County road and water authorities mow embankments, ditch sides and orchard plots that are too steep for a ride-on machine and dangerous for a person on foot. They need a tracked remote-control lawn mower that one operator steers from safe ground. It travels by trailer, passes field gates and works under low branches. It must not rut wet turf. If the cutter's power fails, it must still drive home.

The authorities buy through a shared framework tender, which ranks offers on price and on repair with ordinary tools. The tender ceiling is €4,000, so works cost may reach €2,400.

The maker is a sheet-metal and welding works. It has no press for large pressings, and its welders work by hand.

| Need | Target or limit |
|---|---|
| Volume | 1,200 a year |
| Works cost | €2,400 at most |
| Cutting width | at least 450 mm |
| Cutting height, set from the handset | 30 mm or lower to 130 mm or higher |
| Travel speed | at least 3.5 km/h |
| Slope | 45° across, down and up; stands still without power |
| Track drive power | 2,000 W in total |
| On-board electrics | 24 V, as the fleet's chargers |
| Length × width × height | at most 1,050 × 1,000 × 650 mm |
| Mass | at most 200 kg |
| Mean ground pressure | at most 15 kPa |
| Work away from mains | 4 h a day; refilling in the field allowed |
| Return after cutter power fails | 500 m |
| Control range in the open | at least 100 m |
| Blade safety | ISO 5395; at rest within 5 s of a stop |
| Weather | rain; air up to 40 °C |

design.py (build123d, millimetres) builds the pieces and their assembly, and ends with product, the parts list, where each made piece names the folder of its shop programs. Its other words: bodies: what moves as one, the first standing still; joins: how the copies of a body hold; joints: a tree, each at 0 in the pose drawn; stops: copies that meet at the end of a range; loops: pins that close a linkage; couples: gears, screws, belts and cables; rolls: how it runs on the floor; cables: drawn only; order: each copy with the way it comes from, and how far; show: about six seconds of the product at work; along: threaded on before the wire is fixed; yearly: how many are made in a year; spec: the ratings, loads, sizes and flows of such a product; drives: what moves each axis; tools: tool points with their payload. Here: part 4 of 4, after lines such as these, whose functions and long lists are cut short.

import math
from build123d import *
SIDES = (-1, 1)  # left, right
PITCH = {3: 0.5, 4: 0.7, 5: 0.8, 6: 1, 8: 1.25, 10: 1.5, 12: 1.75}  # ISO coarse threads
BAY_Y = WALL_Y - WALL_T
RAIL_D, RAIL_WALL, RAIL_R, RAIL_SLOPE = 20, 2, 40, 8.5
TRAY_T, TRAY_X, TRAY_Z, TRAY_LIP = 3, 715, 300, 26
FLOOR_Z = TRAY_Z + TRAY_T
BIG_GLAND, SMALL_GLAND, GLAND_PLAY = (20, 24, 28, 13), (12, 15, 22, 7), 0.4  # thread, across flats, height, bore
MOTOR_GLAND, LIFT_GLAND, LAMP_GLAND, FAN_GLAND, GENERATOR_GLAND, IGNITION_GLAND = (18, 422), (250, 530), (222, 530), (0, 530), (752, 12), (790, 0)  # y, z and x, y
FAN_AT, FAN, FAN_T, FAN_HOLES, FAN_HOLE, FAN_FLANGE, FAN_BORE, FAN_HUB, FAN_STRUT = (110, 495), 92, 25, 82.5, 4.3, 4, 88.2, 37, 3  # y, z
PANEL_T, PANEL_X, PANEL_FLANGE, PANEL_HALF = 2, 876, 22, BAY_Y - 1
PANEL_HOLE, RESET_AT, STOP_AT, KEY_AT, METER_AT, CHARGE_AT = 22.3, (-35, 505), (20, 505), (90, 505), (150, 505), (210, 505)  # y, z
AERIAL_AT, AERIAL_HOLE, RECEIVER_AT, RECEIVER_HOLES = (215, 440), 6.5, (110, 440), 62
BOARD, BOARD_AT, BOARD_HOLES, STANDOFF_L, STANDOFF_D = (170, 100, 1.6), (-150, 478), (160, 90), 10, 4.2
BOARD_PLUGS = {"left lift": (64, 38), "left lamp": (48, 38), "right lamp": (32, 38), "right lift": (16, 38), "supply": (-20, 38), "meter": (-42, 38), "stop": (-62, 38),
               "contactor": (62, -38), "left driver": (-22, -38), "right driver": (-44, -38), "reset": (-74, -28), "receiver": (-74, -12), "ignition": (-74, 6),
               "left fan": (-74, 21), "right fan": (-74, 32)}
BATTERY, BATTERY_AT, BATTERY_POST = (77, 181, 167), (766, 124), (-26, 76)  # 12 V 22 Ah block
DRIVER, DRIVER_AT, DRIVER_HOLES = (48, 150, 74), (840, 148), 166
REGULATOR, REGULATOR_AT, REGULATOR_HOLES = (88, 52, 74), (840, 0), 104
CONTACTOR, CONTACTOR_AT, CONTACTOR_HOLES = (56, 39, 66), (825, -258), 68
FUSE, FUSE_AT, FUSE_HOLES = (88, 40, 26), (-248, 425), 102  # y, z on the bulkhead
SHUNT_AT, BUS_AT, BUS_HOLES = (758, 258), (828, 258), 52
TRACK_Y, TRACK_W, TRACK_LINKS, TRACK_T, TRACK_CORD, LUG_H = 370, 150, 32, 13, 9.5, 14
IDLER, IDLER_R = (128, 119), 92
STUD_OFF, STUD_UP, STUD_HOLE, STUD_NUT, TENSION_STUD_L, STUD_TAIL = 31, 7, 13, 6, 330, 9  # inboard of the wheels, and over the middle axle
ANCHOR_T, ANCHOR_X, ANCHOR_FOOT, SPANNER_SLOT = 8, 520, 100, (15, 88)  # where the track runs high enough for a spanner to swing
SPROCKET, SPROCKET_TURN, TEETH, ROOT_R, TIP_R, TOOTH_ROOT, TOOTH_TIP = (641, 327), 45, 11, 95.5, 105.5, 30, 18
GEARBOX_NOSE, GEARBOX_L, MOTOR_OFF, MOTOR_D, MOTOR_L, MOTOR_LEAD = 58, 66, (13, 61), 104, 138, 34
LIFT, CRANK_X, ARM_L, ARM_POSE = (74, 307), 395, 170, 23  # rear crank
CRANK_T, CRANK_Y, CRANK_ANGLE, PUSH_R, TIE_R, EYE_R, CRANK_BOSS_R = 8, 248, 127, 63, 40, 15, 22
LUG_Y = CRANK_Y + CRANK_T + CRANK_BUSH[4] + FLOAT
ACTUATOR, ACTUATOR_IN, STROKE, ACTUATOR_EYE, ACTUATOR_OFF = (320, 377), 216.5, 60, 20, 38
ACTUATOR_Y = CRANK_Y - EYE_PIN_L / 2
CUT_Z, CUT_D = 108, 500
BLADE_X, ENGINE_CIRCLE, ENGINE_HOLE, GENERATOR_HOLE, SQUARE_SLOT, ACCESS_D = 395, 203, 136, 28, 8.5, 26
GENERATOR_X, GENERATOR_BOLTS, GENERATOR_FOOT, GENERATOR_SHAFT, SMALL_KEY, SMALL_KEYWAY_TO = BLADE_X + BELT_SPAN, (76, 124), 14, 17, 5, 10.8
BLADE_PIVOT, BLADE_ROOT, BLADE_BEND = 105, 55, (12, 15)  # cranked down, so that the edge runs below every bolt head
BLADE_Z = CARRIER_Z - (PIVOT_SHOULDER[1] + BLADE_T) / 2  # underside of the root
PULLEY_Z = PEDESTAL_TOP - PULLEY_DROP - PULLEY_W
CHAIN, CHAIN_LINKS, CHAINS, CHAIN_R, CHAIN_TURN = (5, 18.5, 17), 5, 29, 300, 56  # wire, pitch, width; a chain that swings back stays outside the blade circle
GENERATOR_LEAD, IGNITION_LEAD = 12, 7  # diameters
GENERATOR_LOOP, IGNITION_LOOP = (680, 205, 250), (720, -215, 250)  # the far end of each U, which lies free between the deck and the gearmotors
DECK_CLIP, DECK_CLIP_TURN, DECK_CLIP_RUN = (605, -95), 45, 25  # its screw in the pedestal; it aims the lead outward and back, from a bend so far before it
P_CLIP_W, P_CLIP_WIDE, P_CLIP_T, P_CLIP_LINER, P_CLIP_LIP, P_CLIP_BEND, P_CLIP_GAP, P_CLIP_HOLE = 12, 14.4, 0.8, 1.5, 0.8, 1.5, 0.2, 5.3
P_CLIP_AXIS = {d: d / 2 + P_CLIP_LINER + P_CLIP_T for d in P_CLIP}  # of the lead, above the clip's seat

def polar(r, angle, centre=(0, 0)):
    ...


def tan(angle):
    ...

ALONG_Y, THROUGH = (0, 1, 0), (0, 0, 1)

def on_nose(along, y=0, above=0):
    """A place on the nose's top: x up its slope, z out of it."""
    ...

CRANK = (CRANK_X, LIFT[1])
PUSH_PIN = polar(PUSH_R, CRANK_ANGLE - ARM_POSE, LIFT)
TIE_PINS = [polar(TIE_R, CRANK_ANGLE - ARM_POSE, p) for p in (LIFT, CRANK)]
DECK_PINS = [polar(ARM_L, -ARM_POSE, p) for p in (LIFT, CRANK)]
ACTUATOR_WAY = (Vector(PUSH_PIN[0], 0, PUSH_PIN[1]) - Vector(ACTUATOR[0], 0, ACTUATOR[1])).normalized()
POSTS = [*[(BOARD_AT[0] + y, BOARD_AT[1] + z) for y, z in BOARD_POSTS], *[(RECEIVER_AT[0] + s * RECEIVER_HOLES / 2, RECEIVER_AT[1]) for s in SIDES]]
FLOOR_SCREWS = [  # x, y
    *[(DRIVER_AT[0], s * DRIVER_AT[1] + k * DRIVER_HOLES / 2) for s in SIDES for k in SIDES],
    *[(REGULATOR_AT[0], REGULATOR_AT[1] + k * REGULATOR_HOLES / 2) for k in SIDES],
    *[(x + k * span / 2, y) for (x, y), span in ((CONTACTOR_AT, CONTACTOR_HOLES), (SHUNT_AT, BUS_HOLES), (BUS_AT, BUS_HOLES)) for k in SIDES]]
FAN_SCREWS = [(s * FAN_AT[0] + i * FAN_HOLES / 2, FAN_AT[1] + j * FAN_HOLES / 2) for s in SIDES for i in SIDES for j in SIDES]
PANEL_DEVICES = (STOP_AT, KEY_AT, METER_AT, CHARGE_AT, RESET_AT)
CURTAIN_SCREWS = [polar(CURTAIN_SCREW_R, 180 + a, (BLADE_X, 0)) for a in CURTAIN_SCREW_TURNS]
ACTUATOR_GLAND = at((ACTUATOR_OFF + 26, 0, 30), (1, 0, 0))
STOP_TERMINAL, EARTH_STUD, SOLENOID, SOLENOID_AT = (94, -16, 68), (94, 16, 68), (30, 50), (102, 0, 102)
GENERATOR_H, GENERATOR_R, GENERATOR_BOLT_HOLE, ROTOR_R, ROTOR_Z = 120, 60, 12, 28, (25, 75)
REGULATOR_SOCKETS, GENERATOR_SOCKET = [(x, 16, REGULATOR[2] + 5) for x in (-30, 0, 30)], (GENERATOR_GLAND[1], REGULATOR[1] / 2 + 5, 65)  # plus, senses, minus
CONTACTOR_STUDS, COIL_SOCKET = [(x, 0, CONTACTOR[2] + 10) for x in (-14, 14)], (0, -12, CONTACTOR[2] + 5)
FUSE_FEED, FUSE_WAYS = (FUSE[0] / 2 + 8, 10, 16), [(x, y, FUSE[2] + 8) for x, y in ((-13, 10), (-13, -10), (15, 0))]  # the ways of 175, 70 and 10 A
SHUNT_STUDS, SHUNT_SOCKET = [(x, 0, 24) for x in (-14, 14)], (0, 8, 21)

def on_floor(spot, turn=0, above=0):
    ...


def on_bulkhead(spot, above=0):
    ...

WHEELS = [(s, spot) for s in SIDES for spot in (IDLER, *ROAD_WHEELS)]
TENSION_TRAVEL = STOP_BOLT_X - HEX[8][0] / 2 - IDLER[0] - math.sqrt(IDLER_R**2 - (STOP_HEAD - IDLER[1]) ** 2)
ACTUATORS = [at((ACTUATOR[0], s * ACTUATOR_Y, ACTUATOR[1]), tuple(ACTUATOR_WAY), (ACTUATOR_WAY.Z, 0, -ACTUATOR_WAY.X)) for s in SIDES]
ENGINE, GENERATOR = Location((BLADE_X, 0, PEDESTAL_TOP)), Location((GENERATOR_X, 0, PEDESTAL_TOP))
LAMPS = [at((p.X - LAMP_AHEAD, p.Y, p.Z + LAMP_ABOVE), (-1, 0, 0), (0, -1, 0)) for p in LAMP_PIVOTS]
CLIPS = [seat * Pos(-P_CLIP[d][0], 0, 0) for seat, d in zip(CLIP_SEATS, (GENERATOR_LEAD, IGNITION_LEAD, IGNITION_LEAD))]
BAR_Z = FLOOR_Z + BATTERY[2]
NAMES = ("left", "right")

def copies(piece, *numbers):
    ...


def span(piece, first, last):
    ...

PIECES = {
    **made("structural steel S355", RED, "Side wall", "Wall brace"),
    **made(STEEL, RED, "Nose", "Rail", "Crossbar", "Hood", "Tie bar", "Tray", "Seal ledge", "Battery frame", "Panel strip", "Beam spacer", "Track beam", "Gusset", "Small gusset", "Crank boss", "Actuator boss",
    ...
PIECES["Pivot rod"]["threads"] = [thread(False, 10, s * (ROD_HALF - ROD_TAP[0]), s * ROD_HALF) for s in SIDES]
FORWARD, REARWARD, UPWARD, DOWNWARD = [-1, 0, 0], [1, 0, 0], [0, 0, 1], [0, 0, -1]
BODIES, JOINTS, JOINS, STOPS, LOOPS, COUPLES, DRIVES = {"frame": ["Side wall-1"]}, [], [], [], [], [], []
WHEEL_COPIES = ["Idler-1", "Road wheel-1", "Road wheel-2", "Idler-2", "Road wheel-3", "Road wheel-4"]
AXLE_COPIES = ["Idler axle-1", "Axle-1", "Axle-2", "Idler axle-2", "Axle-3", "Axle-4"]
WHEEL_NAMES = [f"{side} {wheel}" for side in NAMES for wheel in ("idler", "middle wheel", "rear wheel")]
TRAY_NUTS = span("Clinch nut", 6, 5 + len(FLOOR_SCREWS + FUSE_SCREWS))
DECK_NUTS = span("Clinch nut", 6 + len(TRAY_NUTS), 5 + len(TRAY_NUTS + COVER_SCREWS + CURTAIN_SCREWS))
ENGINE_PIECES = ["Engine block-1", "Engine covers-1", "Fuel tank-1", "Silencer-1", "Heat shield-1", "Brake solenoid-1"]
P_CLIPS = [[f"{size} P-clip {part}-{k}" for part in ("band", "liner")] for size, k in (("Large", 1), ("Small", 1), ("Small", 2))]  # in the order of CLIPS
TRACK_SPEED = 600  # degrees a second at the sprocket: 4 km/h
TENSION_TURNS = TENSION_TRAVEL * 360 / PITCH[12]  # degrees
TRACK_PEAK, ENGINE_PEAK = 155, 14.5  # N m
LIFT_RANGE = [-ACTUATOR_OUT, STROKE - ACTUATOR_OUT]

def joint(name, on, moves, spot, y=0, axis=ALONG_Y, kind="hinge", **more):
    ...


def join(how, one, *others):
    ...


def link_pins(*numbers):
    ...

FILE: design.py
def loop(a, b, spot, y):
    LOOPS.append({"between": [a, b], "at": [spot[0], y, spot[1]], "axis": list(ALONG_Y)})


joint("lift shaft", "frame", ["Lift shaft-1", *copies("Bell crank", 1, 2), *span("Shaft bush", 1, 2), *copies("Link bush", 1, 3, 5, 7), *copies("Eye pin", 3, 4), *span("Eye nut", 1, 2)], LIFT)
joint("deck", "lift shaft", ["Deck plate-1", *span("Skirt", 1, 2), "Deck lip-1", *span("Deck lug", 1, 4), "Pedestal-1", *span("Pedestal end", 1, 2), *link_pins(3, 4, 7, 8), *ENGINE_PIECES, *span("Mounting bolt", 1, 3),
                             "Generator-1", *span("Generator bolt", 1, 4), *span("Generator nut", 1, 4), "Belt-1", "Belt cover-1", *span("Belt cover screw", 1, 6), *DECK_NUTS,
                             "Curtain plate-1", *span("Curtain chain", 1, CHAINS), *span("Curtain screw", 1, len(CURTAIN_SCREWS)),
                             *P_CLIPS[2], "Clip spacer-3", "Clip screw-3"], DECK_PINS[0])
joint("blade", "deck", ["Crankshaft-1", "Crankshaft key-1", "Engine pulley-1", "Blade hub-1", "Blade carrier-1", *span("Carrier bolt", 1, 4), "Blade washer-1", "Crankshaft bolt-1",
                        *span("Blade bolt", 1, 2), *span("Blade nut", 1, 2)], (BLADE_X, PULLEY_Z), axis=DOWNWARD)
for n, y in ((1, BLADE_PIVOT), (2, -BLADE_PIVOT)):
    joint(f"blade swing {n}", "blade", [f"Blade-{n}"], (BLADE_X, BLADE_Z), y, DOWNWARD, holds_by="load")  # 3 kN of centrifugal force holds it out
joint("generator", "deck", ["Generator shaft-1", "Generator key-1", "Generator pulley-1", "Pulley washer-1", "Pulley bolt-1"], (GENERATOR_X, PULLEY_Z), axis=DOWNWARD)
COUPLES.append({"follows": "generator", "drive": "blade", "between": ["Generator pulley-1", "Engine pulley-1"], "belt": "Belt-1"})
DRIVES.append({"joint": "blade", "by": ["Engine block-1", "Crankshaft-1"], "rated": 14, "peak": ENGINE_PEAK, "speed": 18000, "brake": True})
join("weld", "Deck plate-1", *span("Skirt", 1, 2), "Deck lip-1", *span("Deck lug", 1, 4), "Pedestal-1", *span("Pedestal end", 1, 2))  # all welds are MIG fillets
join("weld", "Pedestal-1", *span("Pedestal end", 1, 2))
join("press", "Deck plate-1", *DECK_NUTS)
join("weld", "Curtain plate-1", *span("Curtain chain", 1, CHAINS))
join("weld", "Tray-1", "Battery frame-1", "Seal ledge-1", *span("Cable hanger", 1, 2))
join("glue", "Seal ledge-1", "Lid seal-1")
join("weld", "Crossbar-1", *span("Rail", 1, 2))
join("weld", "Hood-1", *span("Rail", 1, 2))
join("weld", "Nose-1", *span("Rail", 1, 2))
join("weld", "Lift shaft-1", *copies("Bell crank", 1, 2))
join("press", "Lift shaft-1", *span("Shaft bush", 1, 2))
join("press", "Tray-1", *TRAY_NUTS)
join("press", "Rear panel-1", *span("Standoff", 1, len(POSTS)), *span("Clinch nut", 1, 3))
join("press", "Lid-1", *copies("Clinch nut", 4, 5))
join("press", "Crankshaft-1", "Crankshaft key-1")
join("press", "Generator shaft-1", "Generator key-1")

for n, s, side in zip((1, 2), SIDES, NAMES):
    one = lambda piece: f"{piece}-{n}"
    y, first = s * TRACK_Y, 3 * n - 2
    join("weld", one("Side wall"), "Nose-1", "Tray-1", "Seal ledge-1", "Tie bar-1", one("Rail"), one("Panel strip"), one("Crank boss"), one("Actuator pad"), one("Beam spacer"), *copies("Gusset", 2 * n - 1, 2 * n), one("Small gusset"))
    join("weld", one("Actuator boss"), one("Actuator pad"), one("Side wall"))
    join("weld", one("Wall brace"), one("Side wall"), "Tray-1", "Tie bar-1")
    joint(f"{side} fan", "frame", [one("Fan rotor")], (TRAY_X, FAN_AT[1]), s * FAN_AT[0], FORWARD)
    join("press", one("Lamp bracket"), one("Bracket stud"))
    join("weld", one("Track beam"), one("Anchor"), one("Beam spacer"), *copies("Gusset", 2 * n - 1, 2 * n), one("Small gusset"))
    joint(f"{side} track", "frame", [one(p) for p in ("Output shaft", "Sprocket key", "Sprocket", "Sprocket washer", "Sprocket nut")], SPROCKET, y, (0, -1, 0))
    join("press", one("Output shaft"), one("Sprocket key"))
    DRIVES.append({"joint": f"{side} track", "by": [f"{side.title()} gearmotor-1", one("Output shaft")], "rated": 86, "peak": TRACK_PEAK, "speed": TRACK_SPEED, "brake": True})
    joint(f"{side} tensioner", "frame", [one("Idler axle"), one("Fork"), one("Tension stud"), *copies("Stud nut", 2 * n - 1, 2 * n), *copies("Axle bolt", 2 * first - 1, 2 * first), *copies("Bearing inner ring", 2 * first - 1, 2 * first),
                                         f"Bearing spacer-{first}", f"Shaft circlip-{first}"], IDLER, y, REARWARD, "slide", range=[0, TENSION_TRAVEL], holds_by=[f"Axle bolt-{2 * first}", one("Track beam")],
          after={f"{side} tension nut": TENSION_TURNS})
    joint(f"{side} tension nut", f"{side} tensioner", [one("Tension nut")], (ANCHOR_X, IDLER[1] + STUD_UP), y - s * STUD_OFF, FORWARD, "screw", pitch=PITCH[12], range=[0, TENSION_TURNS])
    STOPS.append({"joint": f"{side} tensioner", "at": TENSION_TRAVEL, "between": [one("Idler"), one("Stop bolt")]})
    STOPS.append({"joint": f"{side} tensioner", "at": 0, "between": [one("Idler"), one("Track")]})  # slot and stud leave 10 more to take up a worn track
    for k in range(first, first + 3):
        wheel_copy, name = WHEEL_COPIES[k - 1], WHEEL_NAMES[k - 1]
        joint(name, f"{side} tensioner" if k == first else "frame", [wheel_copy, *copies("Bearing outer ring", 2 * k - 1, 2 * k), f"Bore circlip-{k}"], WHEELS[k - 1][1], y, (0, -1, 0))
        COUPLES.append({"follows": name, "drive": f"{side} track", "between": [wheel_copy, one("Sprocket")], "belt": one("Track")})
        join("press", wheel_copy, *copies("Bearing outer ring", 2 * k - 1, 2 * k))
        join("snap", wheel_copy, f"Bore circlip-{k}")
        join("snap", AXLE_COPIES[k - 1], f"Shaft circlip-{k}")
    joint(f"{side} rear crank", "frame", [f"Bell crank-{n + 2}", one("Crank hub"), *copies("Pivot bush", 2 * n - 1, 2 * n), *copies("Link bush", 4 * n - 2, 4 * n)], CRANK, s * CRANK_Y)
    joint(f"{side} tie rod", "lift shaft", [one("Tie rod"), *link_pins(4 * n - 3, 4 * n - 2)], TIE_PINS[0], s * LUG_Y)
    joint(f"{side} actuator", "frame", [one("Actuator housing"), one("Actuator motor")], ACTUATOR, s * ACTUATOR_Y)
    joint(f"{side} lift", f"{side} actuator", [one("Actuator rod")], PUSH_PIN, s * ACTUATOR_Y, ACTUATOR_WAY, "slide", range=LIFT_RANGE)
    loop(f"{side} lift", "lift shaft", PUSH_PIN, s * ACTUATOR_Y)
    loop(f"{side} tie rod", f"{side} rear crank", TIE_PINS[1], s * LUG_Y)
    loop("deck", f"{side} rear crank", DECK_PINS[1], s * LUG_Y)
    DRIVES.append({"joint": f"{side} lift", "by": [one("Actuator housing"), one("Actuator rod")], "rated": 1500, "peak": 1500, "speed": 6, "brake": True})  # the brake is a self-locking screw
    join("weld", f"Bell crank-{n + 2}", one("Crank hub"))
    join("press", one("Crank hub"), *copies("Pivot bush", 2 * n - 1, 2 * n))
    join("press", one("Bell crank"), *copies("Link bush", 4 * n - 3, 4 * n - 1))
    join("press", f"Bell crank-{n + 2}", *copies("Link bush", 4 * n - 2, 4 * n))


def put(parts, way=None, travel=60, **more):
    step = {"put": [parts] if isinstance(parts, str) else parts, **more}
    return {**step, "from": list(way), "travel": travel} if way else step


def group(name, *steps):
    return {"group": name, "steps": list(steps)}


def side_way(s):
    return [0, s, 0]


def wheel_steps(k, s):
    rings = lambda j: [f"Bearing outer ring-{j}", f"Bearing inner ring-{j}"]
    out, n = side_way(s), 1 + (s > 0)
    steps = [put(WHEEL_COPIES[k - 1]), put(rings(2 * k - 1), out), put(f"Bearing spacer-{k}", out), put(rings(2 * k), out), put(f"Bore circlip-{k}", out),
             put(AXLE_COPIES[k - 1], side_way(-s), 120), put(f"Shaft circlip-{k}", out)]
    if k % 3 == 1:  # the idler goes in with its fork, and slides back until the stud is through the anchor
        steps = [group(f"fork {n}", put(f"Tension stud-{n}"), put(f"Stud nut-{2 * n - 1}", FORWARD), put(f"Tension nut-{n}", REARWARD), put(f"Fork-{n}", FORWARD), put(f"Stud nut-{2 * n}", FORWARD, 120)),
                 group(f"wheel {k}", *steps, put(f"@fork {n}", REARWARD, 150)), put(f"@wheel {k}", FORWARD, 500)]
    else:
        steps = [group(f"wheel {k}", *steps), put(f"@wheel {k}", DOWNWARD, 150)]
    return [*steps, put(f"Axle bolt-{2 * k - 1}", side_way(-1), 30), put(f"Axle bolt-{2 * k}", side_way(1), 30)]


def clip_steps(n, way):
    """The clip comes closed round its lead, at the mark that sets the loop's length."""
    return [put(parts, way, 150) for parts in (P_CLIPS[n - 1], f"Clip spacer-{n}", f"Clip screw-{n}")]


NOSE_UP = list(on_nose(0, 0, 1).position - on_nose(0).position)
NOSE_DOWN = [-v for v in NOSE_UP]
ORDER = [
    group("box floor", put("Tray-1"), put(TRAY_NUTS[:-2], DOWNWARD, 15), put(TRAY_NUTS[-2:], FORWARD, 15), put("Battery frame-1", UPWARD, 270), put("Seal ledge-1", UPWARD),
          put(span("Cable hanger", 1, 2), DOWNWARD)),
    *[group(f"wall {n}", put(f"Side wall-{n}"), put([f"{piece}-{n}" for piece in ("Wall brace", "Crank boss", "Actuator pad")], side_way(-s)), put(f"Actuator boss-{n}", side_way(-s)))
      for n, s in zip((1, 2), SIDES)],  # the bosses are welded and tapped while the wall lies flat
    put("@wall 1"), put("@box floor", side_way(1)), put("Nose-1", side_way(1)), put("Tie bar-1", side_way(1)), put("@wall 2", side_way(1)),
    group("roof", put("Rail-1"), put("Crossbar-1", side_way(1)), put("Rail-2", side_way(1)), put("Hood-1", UPWARD)), put("@roof", UPWARD, 200)]
for n, s in zip((1, 2), SIDES):
    one, out = lambda piece: f"{piece}-{n}", side_way(s)
    ORDER += [put(one("Panel strip"), REARWARD), put(one("Beam spacer"), out), put(one("Track beam"), out), put(one("Anchor"), DOWNWARD, 120), put([*copies("Gusset", 2 * n - 1, 2 * n), one("Small gusset")], out, 160)]
for n, s in zip((1, 2), SIDES):
    one, out, inward, first = lambda piece: f"{piece}-{n}", side_way(s), side_way(-s), 3 * n - 2
    ORDER += [group(f"stop {n}", put(one("Stop bolt")), put(one("Stop nut"), UPWARD, 70)), put(f"@stop {n}", DOWNWARD, 160), put(f"Stop nut-{n + 2}", UPWARD),
              *[step for k in range(first, first + 3) for step in wheel_steps(k, s)],
              put([f"{NAMES[n - 1].title()} gearmotor-1", one("Output shaft")], path=[[0, -s * 128, 0], [0, 0, -320]]),
              put(span("Gearbox washer", 4 * n - 3, 4 * n), out), put(span("Gearbox bolt", 4 * n - 3, 4 * n), out),
              put(one("Sprocket key"), (polar(1, SPROCKET_TURN)[0], 0, polar(1, SPROCKET_TURN)[1]), 20)]
ORDER += [
    *[group(f"crank {n}", put(f"Bell crank-{n + 2}"), put(f"Crank hub-{n}", side_way(-s)), put(f"Pivot bush-{2 * n - 1}", side_way(-s)), put([f"Pivot bush-{2 * n}", *copies("Link bush", 4 * n - 2, 4 * n)], side_way(s)),
            put(copies("Link sleeve", 4 * n - 2, 4 * n), side_way(-s))) for n, s in zip((1, 2), SIDES)],
    group("linkage", put("Lift shaft-1"), put("Bell crank-1", side_way(-1)), put("Bell crank-2", side_way(1)), *[step for n, s in zip((1, 2), SIDES) for step in (
        put([f"Shaft bush-{n}", *copies("Link bush", 4 * n - 3, 4 * n - 1)], side_way(s)), put(copies("Link sleeve", 4 * n - 3, 4 * n - 1), side_way(-s)), put(f"Tie rod-{n}", side_way(s)),
        put(f"Link bolt-{4 * n - 3}", side_way(-s)), put(f"@crank {n}", side_way(-s)), put(f"Link bolt-{4 * n - 2}", side_way(-s)))], put("Pivot rod-1", side_way(-1), 580)),
    put("@linkage", path=[[-30, 0, 0], [0, 0, -330]])]
for n, s in zip((1, 2), SIDES):
    one, out, inward = lambda piece: f"{piece}-{n}", side_way(s), side_way(-s)
    ORDER += [put(one("Pivot stud"), out), put(one("Pivot washer"), out), put(one("Pivot nut"), out), put(one("Crank pin"), inward),
              put([one("Actuator housing"), one("Actuator motor"), one("Actuator rod")], path=[[0, -s * 80, 0], [60, 0, 0], [0, 0, -320]]), put(copies("Eye pin", n, n + 2), path=[[0, -s * 60, 0], [60, 0, 0], [0, 0, -400]]),
              put(one("Eye nut"), path=[[0, s * 9, 0], [45, 0, 0], [0, 0, 40], [0, -s * 90, 0], [0, 0, -420]]),
              group(f"lamp foot {n}", put(one("Lamp bracket")), put(one("Bracket stud"), NOSE_UP, 30)), put(f"@lamp foot {n}", NOSE_UP, 15), put(one("Bracket screw"), NOSE_UP), put(copies("Lamp nut", n, n + 2), NOSE_DOWN, 12),
              put([one("Lamp housing"), one("Lamp lens")], path=[[0, 0, 4], [-80, 0, 0]]), put(one("Lamp bolt"), out, 35), put(f"Lamp nut-{n + 4}", inward, 30)]  # the lamp is aimed before its bolt clamps it, and has no joint
ORDER += [
    group("engine", put([*ENGINE_PIECES, "Crankshaft-1"]), put("Crankshaft key-1", side_way(1), 20), put("Engine pulley-1", DOWNWARD, 100)),
    group("dynamo", put(["Generator-1", "Generator shaft-1"]), put("Generator key-1", REARWARD, 20)),
    group("cutter", put("Blade carrier-1"), put("Blade hub-1", UPWARD), put(span("Carrier bolt", 1, 4), DOWNWARD), put(span("Blade", 1, 2), DOWNWARD), put(span("Blade bolt", 1, 2), DOWNWARD), put(span("Blade nut", 1, 2), UPWARD)),
    group("curtain", put("Curtain plate-1"), put(span("Curtain chain", 1, CHAINS), DOWNWARD)),
    group("mowing deck", put("Deck plate-1"), put(DECK_NUTS, UPWARD, 15), put(span("Skirt", 1, 2), DOWNWARD), put("Deck lip-1", FORWARD), put([*span("Deck lug", 1, 4), "Pedestal-1"], UPWARD),
          put("Pedestal end-1", FORWARD), put("Pedestal end-2", REARWARD), put("@engine", UPWARD, 120), put(span("Mounting bolt", 1, 3), DOWNWARD),
          put("@dynamo", UPWARD, 80), put(span("Generator bolt", 1, 4), DOWNWARD, 90), put(span("Generator nut", 1, 4), UPWARD, 120),
          *clip_steps(3, UPWARD),
          put("Generator pulley-1", DOWNWARD), put("Pulley washer-1", DOWNWARD), put("Pulley bolt-1", DOWNWARD),
          put("Belt-1", in_place="wound"),  # it comes up through the hatch, and is tightened by sliding the generator, which has no joint
          put("@curtain", DOWNWARD, 120), put(span("Curtain screw", 1, len(CURTAIN_SCREWS)), DOWNWARD),
          put("Belt cover-1", DOWNWARD, 100), put(span("Belt cover screw", 1, 6), DOWNWARD), put("@cutter", DOWNWARD, 120), put("Blade washer-1", DOWNWARD), put("Crankshaft bolt-1", DOWNWARD, 90)),
    put("@mowing deck", DOWNWARD, 460), put(copies("Link bolt", 3, 4), side_way(1), 35), put(copies("Link bolt", 7, 8), side_way(-1), 35),
    # With the idler slid back (105 of slack) a track is laid over the wheels; the sprocket is set between its horns (78) and both are pushed home together.
    *[step for n, s in zip((1, 2), SIDES) for step in (put(f"Sprocket-{n}", side_way(s), 80), put(f"Track-{n}", in_place="wound"), put(f"Sprocket washer-{n}", side_way(s)), put(f"Sprocket nut-{n}", side_way(s)))],
    put(span("Cable gland", 3, 4), UPWARD, 270), put(span("Cable gland", 1, 2), REARWARD, 200), put(span("Gland nut", 1, 2), path=[[-12, 0, 0], [0, 0, 150]]), put(span("Gland nut", 3, 4), DOWNWARD, 20),
    *clip_steps(1, REARWARD), *clip_steps(2, REARWARD),
    put(span("Small gland", 1, 5), path=[[-20, 0, 0], [0, 0, 100]]), put(span("Small gland nut", 1, 5), path=[[12, 0, 0], [0, 0, 100]]),
    *[put([f"Fan frame-{n}", f"Fan rotor-{n}"], path=[[-15, 0, 0], [0, 0, 120]]) for n in (1, 2)], put(span("Fan screw", 1, len(FAN_SCREWS)), path=[[30, 0, 0], [0, 0, 120]]),
    put("Contactor-1", path=[[0, 0, 30], [0, 30, 0], [0, 0, 240]]), put(["Shunt-1", "Minus post-1"], path=[[0, 0, 30], [8, -30, 0], [0, 0, 240]]),
    put("Main fuse-1", path=[[30, 10, 0], [0, 0, 200]]), put(span("Fuse screw", 1, 2), path=[[50, 0, 0], [0, 0, 200]]),
    put([*span("Motor driver", 1, 2), "Regulator-1"], UPWARD, 270), put(span("Floor screw", 1, len(FLOOR_SCREWS)), UPWARD, 270),
    put(span("Battery", 1, 2), UPWARD, 270), put("Battery bar-1", UPWARD, 100), put(span("Battery rod", 1, 2), UPWARD, 280), put(span("Battery nut", 3, 4), DOWNWARD, 20), put(span("Battery nut", 1, 2), UPWARD, 80),
    group("panel", put("Rear panel-1"), put(span("Standoff", 1, len(POSTS)), REARWARD, 20), put(span("Clinch nut", 1, 3), DOWNWARD, 15),
          put(["Stop button body-1", "Stop button head-1"], REARWARD), put(["Reset button body-1", "Reset button cap-1"], REARWARD),
          put(["Key switch-1", "Voltmeter-1", "Charge socket-1", "Aerial-1"], REARWARD), put([*span("Panel nut", 1, len(PANEL_DEVICES)), "Aerial nut-1"], FORWARD),
          put("Stop button contacts-1", FORWARD), put(["Control board-1", "Receiver-1"], FORWARD), put(span("Board screw", 1, len(POSTS)), FORWARD)),
    put("@panel", REARWARD, 80), put(span("Cover screw", 1, 6), REARWARD),
    put("Lid seal-1", UPWARD, 20), group("cover", put("Lid-1"), put("Clinch nut-4", side_way(1), 15), put("Clinch nut-5", side_way(-1), 15)), put("@cover", path=[[84, 0, 84 * tan(RAIL_SLOPE)], [0, 0, 120]]),
    put(span("Cover screw", 7, 9), UPWARD), put("Cover screw-10", side_way(-1)), put("Cover screw-11", side_way(1))]


def lead(d, colour, *corners):
    """A cable along straight runs with round bends; a corner is (x, y, z), or (x, y, z, body) off the frame."""
    points, bodies = [Vector(c[:3]) for c in corners], [c[3] if len(c) > 3 else "frame" for c in corners]
    ways = [(b - a).normalized() for a, b in zip(points, points[1:])]
    wants = [0, *[4.5 * d * tan(a.get_angle(b) / 2) for a, b in zip(ways, ways[1:])], 0]
    room = [min(1, ((b - a).length - 1) / (wants[k] + wants[k + 1] or 1)) for k, (a, b) in enumerate(zip(points, points[1:]))]
    through = [(bodies[0], points[0], ways[0])]
    for k in range(1, len(points) - 1):
        back = wants[k] * min(room[k - 1], room[k])
        bend = [(bodies[k], points[k] - ways[k - 1] * back, ways[k - 1]), (bodies[k], points[k] + ways[k] * back, ways[k])]
        through += bend if back else bend[:1]
    through.append((bodies[-1], points[-1], ways[-1]))
    return {"d": d, "finish": f"{colour} rubber", "through": [[body, [round(v, 2) for v in p], [round(v, 3) for v in way]] for body, p, way in through]}


def service_loop(d, deck_run, far_end, frame_run):
    """A lead that is clamped where its run on the deck ends and where its run on the frame begins. Between the two it lies free, as a U through far_end that opens as the deck sinks."""
    first, last = lead(d, "black", *[(*corner, "deck") for corner in deck_run]), lead(d, "black", *frame_run)
    return {**first, "through": [*first["through"], ["frame", list(far_end), REARWARD], *last["through"]]}


def in_clip(k, d, along=0):
    """A point on the axis of the lead in a P-clip."""
    return tuple((CLIPS[k] * Pos(0, along, P_CLIP_AXIS[d])).position)


def plug(name, x=None, dy=0):
    """A socket of the control board, or the point in front of it at x."""
    return x or PANEL_X - STANDOFF_L - BOARD[2] - 1, BOARD_AT[0] - BOARD_PLUGS[name][0] + dy, BOARD_AT[1] + BOARD_PLUGS[name][1]


def arch(d, colour, a, b, z):
    """From one upright terminal to another, over height z."""
    return lead(d, colour, a, (*a[:2], z), (*b[:2], z), b)


def pole(s, end):
    return BATTERY_AT[0] + BATTERY_POST[0], s * BATTERY_AT[1] + end * BATTERY_POST[1], BAR_Z + 9


def socket(s, k):
    """On a driver: motor, signals, plus, minus."""
    return DRIVER_AT[0], s * (DRIVER_AT[1] + (-55, -20, 20, 55)[k]), FLOOR_Z + DRIVER[2] + 6


def minus(i, j):
    return BUS_AT[0] + 13 * i, BUS_AT[1] + 7 * j, FLOOR_Z + 24


def terminals(place, *spots):
    return [tuple((place * Pos(spot)).position) for spot in spots]


FUSE_IN, FUSE_OUT, FUSE_CHARGE, FUSE_SMALL = terminals(on_bulkhead(FUSE_AT), FUSE_FEED, *FUSE_WAYS)
MAIN_IN, MAIN_OUT, MAIN_COIL = terminals(on_floor(CONTACTOR_AT), *CONTACTOR_STUDS, COIL_SOCKET)
CHARGE_PLUS, CHARGE_SENSE, CHARGE_MINUS, CHARGE_IN = terminals(on_floor(REGULATOR_AT, 90), *REGULATOR_SOCKETS, GENERATOR_SOCKET)
SHUNT_IN, SHUNT_OUT, SHUNT_SENSE = terminals(on_floor(SHUNT_AT), *SHUNT_STUDS, SHUNT_SOCKET)
ENGINE_PLUG, *ENGINE_POSTS = terminals(ENGINE, (SOLENOID_AT[0], -SOLENOID[1] / 2 - 8, SOLENOID_AT[2]), STOP_TERMINAL, EARTH_STUD)
MOTOR_X, MOTOR_END_Y = SPROCKET[0] + MOTOR_OFF[0], BAY_Y - GEARBOX_L - MOTOR_L - 8
OVER_Z, RUN_Z = 513, 406  # leads that pass over the batteries; over the drivers
GENERATOR_HOLD, IGNITION_HOLD = in_clip(0, GENERATOR_LEAD, -P_CLIP_WIDE / 2), in_clip(1, IGNITION_LEAD, P_CLIP_WIDE / 2)  # where the loops enter the clips under the box
DECK_BEND, DECK_HOLD = [in_clip(2, IGNITION_LEAD, along) for along in (DECK_CLIP_RUN, -P_CLIP_WIDE / 2)]

# 24 V main rail, 100 A rated and 180 A peak: two 12 V 22 Ah batteries in series, 175 A fuse, 200 A contactor, shunt and minus post, 25 mm2; 16 mm2 to each driver (50 A, 90 A peak, own fuse).
# Charging: generator 28 V 1.5 kW, 3 x 6 mm2 to the regulator, 16 mm2 to the 70 A fuse and the minus post. The regulator reads the shunt and lets only 6 A into the batteries; the rest feeds the drives.
# The mains charger's socket hangs on the key switch's fused feed.
# 24 V control rail, 5.5 A: the fuse block's 10 A way, 1.5 mm2, key switch, control board. It feeds both fans (2 x 0.12 A), and by relays both actuators (2 x 1.5 A) and both lamps (2 x 0.6 A).
# 24 V ready rail, 0.8 A: from the control rail through both contacts of the stop button and a self-holding relay, which only the reset button pulls in. It feeds the contactor's coil,
# the lift and ignition relays, the brake solenoid, both drivers' enable inputs and their precharge resistor. A stop cuts tracks and lift, drops all three brakes and earths the magneto until it is reset.
# 5 V rail: the board's converter, 0.5 A, for the microcontroller, the receiver and the actuators' potentiometers; 3.3 V from it for the tilt sensor.
# Each track motor's cable carries three phases of 6 mm2, three Hall signals and the brake to its driver; a signal cable brings speed, direction, brake and enable from the board.
# Each actuator's cable carries its motor and its potentiometer: the board stops both 2 mm short of their end switches, and when they differ by 1 mm.
# The engine's cable has four cores: magneto, its return from a stud on the block, and two for the solenoid. The contactor's has three: two for the coil, and one that precharges and watches its output.
# The fans draw 80 m3/h through the louvres and out under the lid: 190 W of loss warm it by 8 K, and battery gas leaves at the top.
# The generator's and the engine's cables are fine-stranded and rubber-sheathed. Each follows the deck in a service loop of 350 mm, which is held at its two ends only:
# on the deck by the generator's gland, or by the P-clip on the pedestal, and under the box by the P-clip on its hanger.
# Lugs, their rubber boots, plugs and cable ties are left out
CABLES = [
    arch(9, "black", pole(-1, 1), pole(1, -1), OVER_Z),
    arch(9, "red", pole(-1, -1), FUSE_IN, OVER_Z),
    lead(9, "red", FUSE_OUT, (*MAIN_IN[:2], FUSE_OUT[2]), MAIN_IN),
    arch(7, "red", MAIN_OUT, socket(-1, 2), RUN_Z + 14),
    lead(7, "red", MAIN_OUT, (*MAIN_OUT[:2], RUN_Z), (866, -215, RUN_Z), (866, 130, RUN_Z), (*socket(1, 2)[:2], RUN_Z), socket(1, 2)),
    arch(9, "black", pole(1, 1), SHUNT_IN, OVER_Z),
    arch(9, "black", SHUNT_OUT, minus(0, 1), 362),
    arch(7, "black", minus(1, -1), socket(1, 3), RUN_Z + 6),
    lead(7, "black", minus(-1, -1), (*minus(-1, -1)[:2], RUN_Z), (811, -150, RUN_Z), (*socket(-1, 3)[:2], RUN_Z), socket(-1, 3)),
    lead(7, "red", FUSE_CHARGE, (CHARGE_PLUS[0], *FUSE_CHARGE[1:]), (*CHARGE_PLUS[:2], FUSE_CHARGE[2]), CHARGE_PLUS),
    arch(7, "black", CHARGE_MINUS, minus(0, -1), RUN_Z + 6),
    lead(4, "grey", CHARGE_SENSE, (*CHARGE_SENSE[:2], 398), (817, 25, 398), (817, 238, 398), (*SHUNT_SENSE[:2], 398), SHUNT_SENSE),

    service_loop(GENERATOR_LEAD, [(GENERATOR_X, GENERATOR_R + out, 275) for out in (6, 30)], GENERATOR_LOOP,
                 [GENERATOR_HOLD, *[(*GENERATOR_GLAND, z) for z in (GENERATOR_HOLD[2], TRAY_Z - 5, FLOOR_Z + BIG_GLAND[2] - 1, CHARGE_IN[2])], CHARGE_IN]),
    service_loop(IGNITION_LEAD, [ENGINE_PLUG, (ENGINE_PLUG[0], -62, ENGINE_PLUG[2]), (ENGINE_PLUG[0], *DECK_BEND[1:]), DECK_BEND, DECK_HOLD], IGNITION_LOOP,
                 [IGNITION_HOLD, *[(*IGNITION_GLAND, z) for z in (IGNITION_HOLD[2], 486)], plug("ignition", 820), plug("ignition")]),
    *[lead(2.5, colour, (x + 11, y, z + 19, "deck"), (x + 11, y, z, "deck"), (x, y, z, "deck")) for colour, (x, y, z) in zip(("red", "black"), ENGINE_POSTS)],
    *[lead(12, "black", (MOTOR_X, s * MOTOR_END_Y, MOTOR_GLAND[1]), *[(x, s * MOTOR_GLAND[0], MOTOR_GLAND[1]) for x in (MOTOR_X, DRIVER_AT[0])], (*socket(s, 0)[:2], MOTOR_GLAND[1]), socket(s, 0)) for s in SIDES],
    *[lead(3, "black", *[(TRAY_X - FAN_T + 2, s * y, FAN_AT[1]) for y in (FAN_AT[0] - FAN / 2, 40)], *[(x, s * 1.6, FAN_GLAND[1]) for x in (660, 780)], plug(f"{side} fan", 840), plug(f"{side} fan")) for s, side in zip(SIDES, NAMES)],
    lead(4, "grey", plug("left driver"), plug("left driver", DRIVER_AT[0]), socket(-1, 1)),
    lead(4, "grey", plug("right driver"), plug("right driver", DRIVER_AT[0]), (*socket(1, 1)[:2], 436), socket(1, 1)),
    lead(4, "grey", plug("contactor"), plug("contactor", MAIN_COIL[0]), (*MAIN_COIL[:2], 440), MAIN_COIL),
    lead(4, "grey", plug("stop"), plug("stop", 811), (811, *STOP_AT), (PANEL_X - 47, *STOP_AT)),
    lead(3, "grey", plug("reset"), plug("reset", 822), (822, *RESET_AT), (PANEL_X - 40, *RESET_AT)),
    lead(3, "grey", plug("receiver"), plug("receiver", 835), (835, 100, 448), (PANEL_X - STANDOFF_L - 14, 100, 448)),
    lead(2, "black", (PANEL_X - STANDOFF_L - 14, 128, 448), (843, 128, 448), (843, *AERIAL_AT), (PANEL_X - 10, *AERIAL_AT)),
    lead(3, "red", FUSE_SMALL, (795, *FUSE_SMALL[1:]), (795, FUSE_SMALL[1], 544), (805, 60, 544), (805, KEY_AT[0] - 5, KEY_AT[1]), (PANEL_X - 36, KEY_AT[0] - 5, KEY_AT[1])),
    lead(3, "red", (PANEL_X - 36, KEY_AT[0] + 5, KEY_AT[1] + 3), (820, KEY_AT[0] + 5, KEY_AT[1] + 3), (820, 50, 531), (820, -95, 531), plug("supply", 820, 2), plug("supply", dy=2)),
    lead(3, "black", plug("supply", dy=-2), plug("supply", 790, -2), (790, 240, 516), (*minus(1, 1)[:2], 470), minus(1, 1)),
    lead(3, "grey", plug("meter"), plug("meter", 798), (798, *METER_AT), (PANEL_X - 36, *METER_AT)),
    lead(3, "red", (PANEL_X - 30, CHARGE_AT[0] - 4, CHARGE_AT[1]), (822, CHARGE_AT[0] - 4, CHARGE_AT[1]), (822, METER_AT[0], 486), (822, KEY_AT[0], KEY_AT[1] - 6), (PANEL_X - 36, KEY_AT[0], KEY_AT[1] - 6)),
    lead(3, "black", (PANEL_X - 30, CHARGE_AT[0] + 4, CHARGE_AT[1]), (826, CHARGE_AT[0] + 4, CHARGE_AT[1]), (*minus(1, 1)[:2], 490), minus(1, 1))]


def into_box(s, gland, name, x):
    """Under the lid, through its gland, and at x across to its socket."""
    (y, z), end = gland, plug(name)
    turn = [(x, end[1], z)] if s > 0 else []
    return [(590, s * y, 459), (670, s * y, z), (x, s * y, z), *turn, plug(name, 825), end]


for s, side, actuator, lamp_place in zip(SIDES, NAMES, ACTUATORS, LAMPS):
    outlet = [(*(actuator * ACTUATOR_GLAND * Pos(0, 0, z)).position, f"{side} actuator") for z in (0, 33)]
    CABLES.append(lead(4, "black", *outlet, (328, s * 244, 468), (354, s * 256, 424), (450, s * 262, 432), *into_box(s, LIFT_GLAND, f"{side} lift", 780)))
    x, y, z = lamp_place.position
    CABLES.append(lead(4, "#4a1512", (x + 24, y, z), (70, y, z), (88, s * 110, 473), (170, s * 192, 410), (238, s * 196, 484), (360, s * 222, 436), (450, s * 230, 440), *into_box(s, LAMP_GLAND, f"{side} lamp", 768)))

product = {
    "name": "Tracked remote-controlled mower",
    "yearly": 1200,
    "pieces": PIECES,
    "bodies": BODIES,
    "joins": JOINS,
    "joints": JOINTS,
    "stops": STOPS,
    "loops": LOOPS,
    "couples": COUPLES,
    "drives": DRIVES,
    "tools": [{"on": "Blade-1", "at": [BLADE_X, CUT_D / 2, CUT_Z], "payload_kg": 0}],
    # Slopes: 45 degrees across and nose down. Nose up it would rear at 30, as its rear wheels stand under the box, so the tilt sensor ramps the drives, stops a climb at 25, and stops the engine beyond 50.
    "rolls": {"along": FORWARD, "wheels": [list(pair) for pair in zip(WHEEL_NAMES[2::3], WHEEL_COPIES[2::3])], "driven_by": "left rear wheel"},
    "cables": CABLES,
    "order": ORDER,
    "show": [
        {"move": {"left lift": LIFT_RANGE[1], "blade": 360}, "seconds": 1},
        {"light": True, "seconds": 0.3},
        {"move": {"left lift": LIFT_RANGE[0] + 8, "blade": 1440}, "seconds": 1.5},
        {"move": {"left track": 360, "right track": 360, "blade": 3600}, "seconds": 2.5, "steady": True},
        {"move": {"left lift": 0, "blade": 4320}, "seconds": 1}],
    "spec": {"grams": 177000, "size": [None, 2 * TRACK_Y + TRACK_W, None], "volts": 24, "watts": 2000,
             "loads": [*[{"joint": f"{side} track", "newton_metres": TRACK_PEAK} for side in NAMES], {"joint": "blade", "newton_metres": ENGINE_PEAK}]},
}
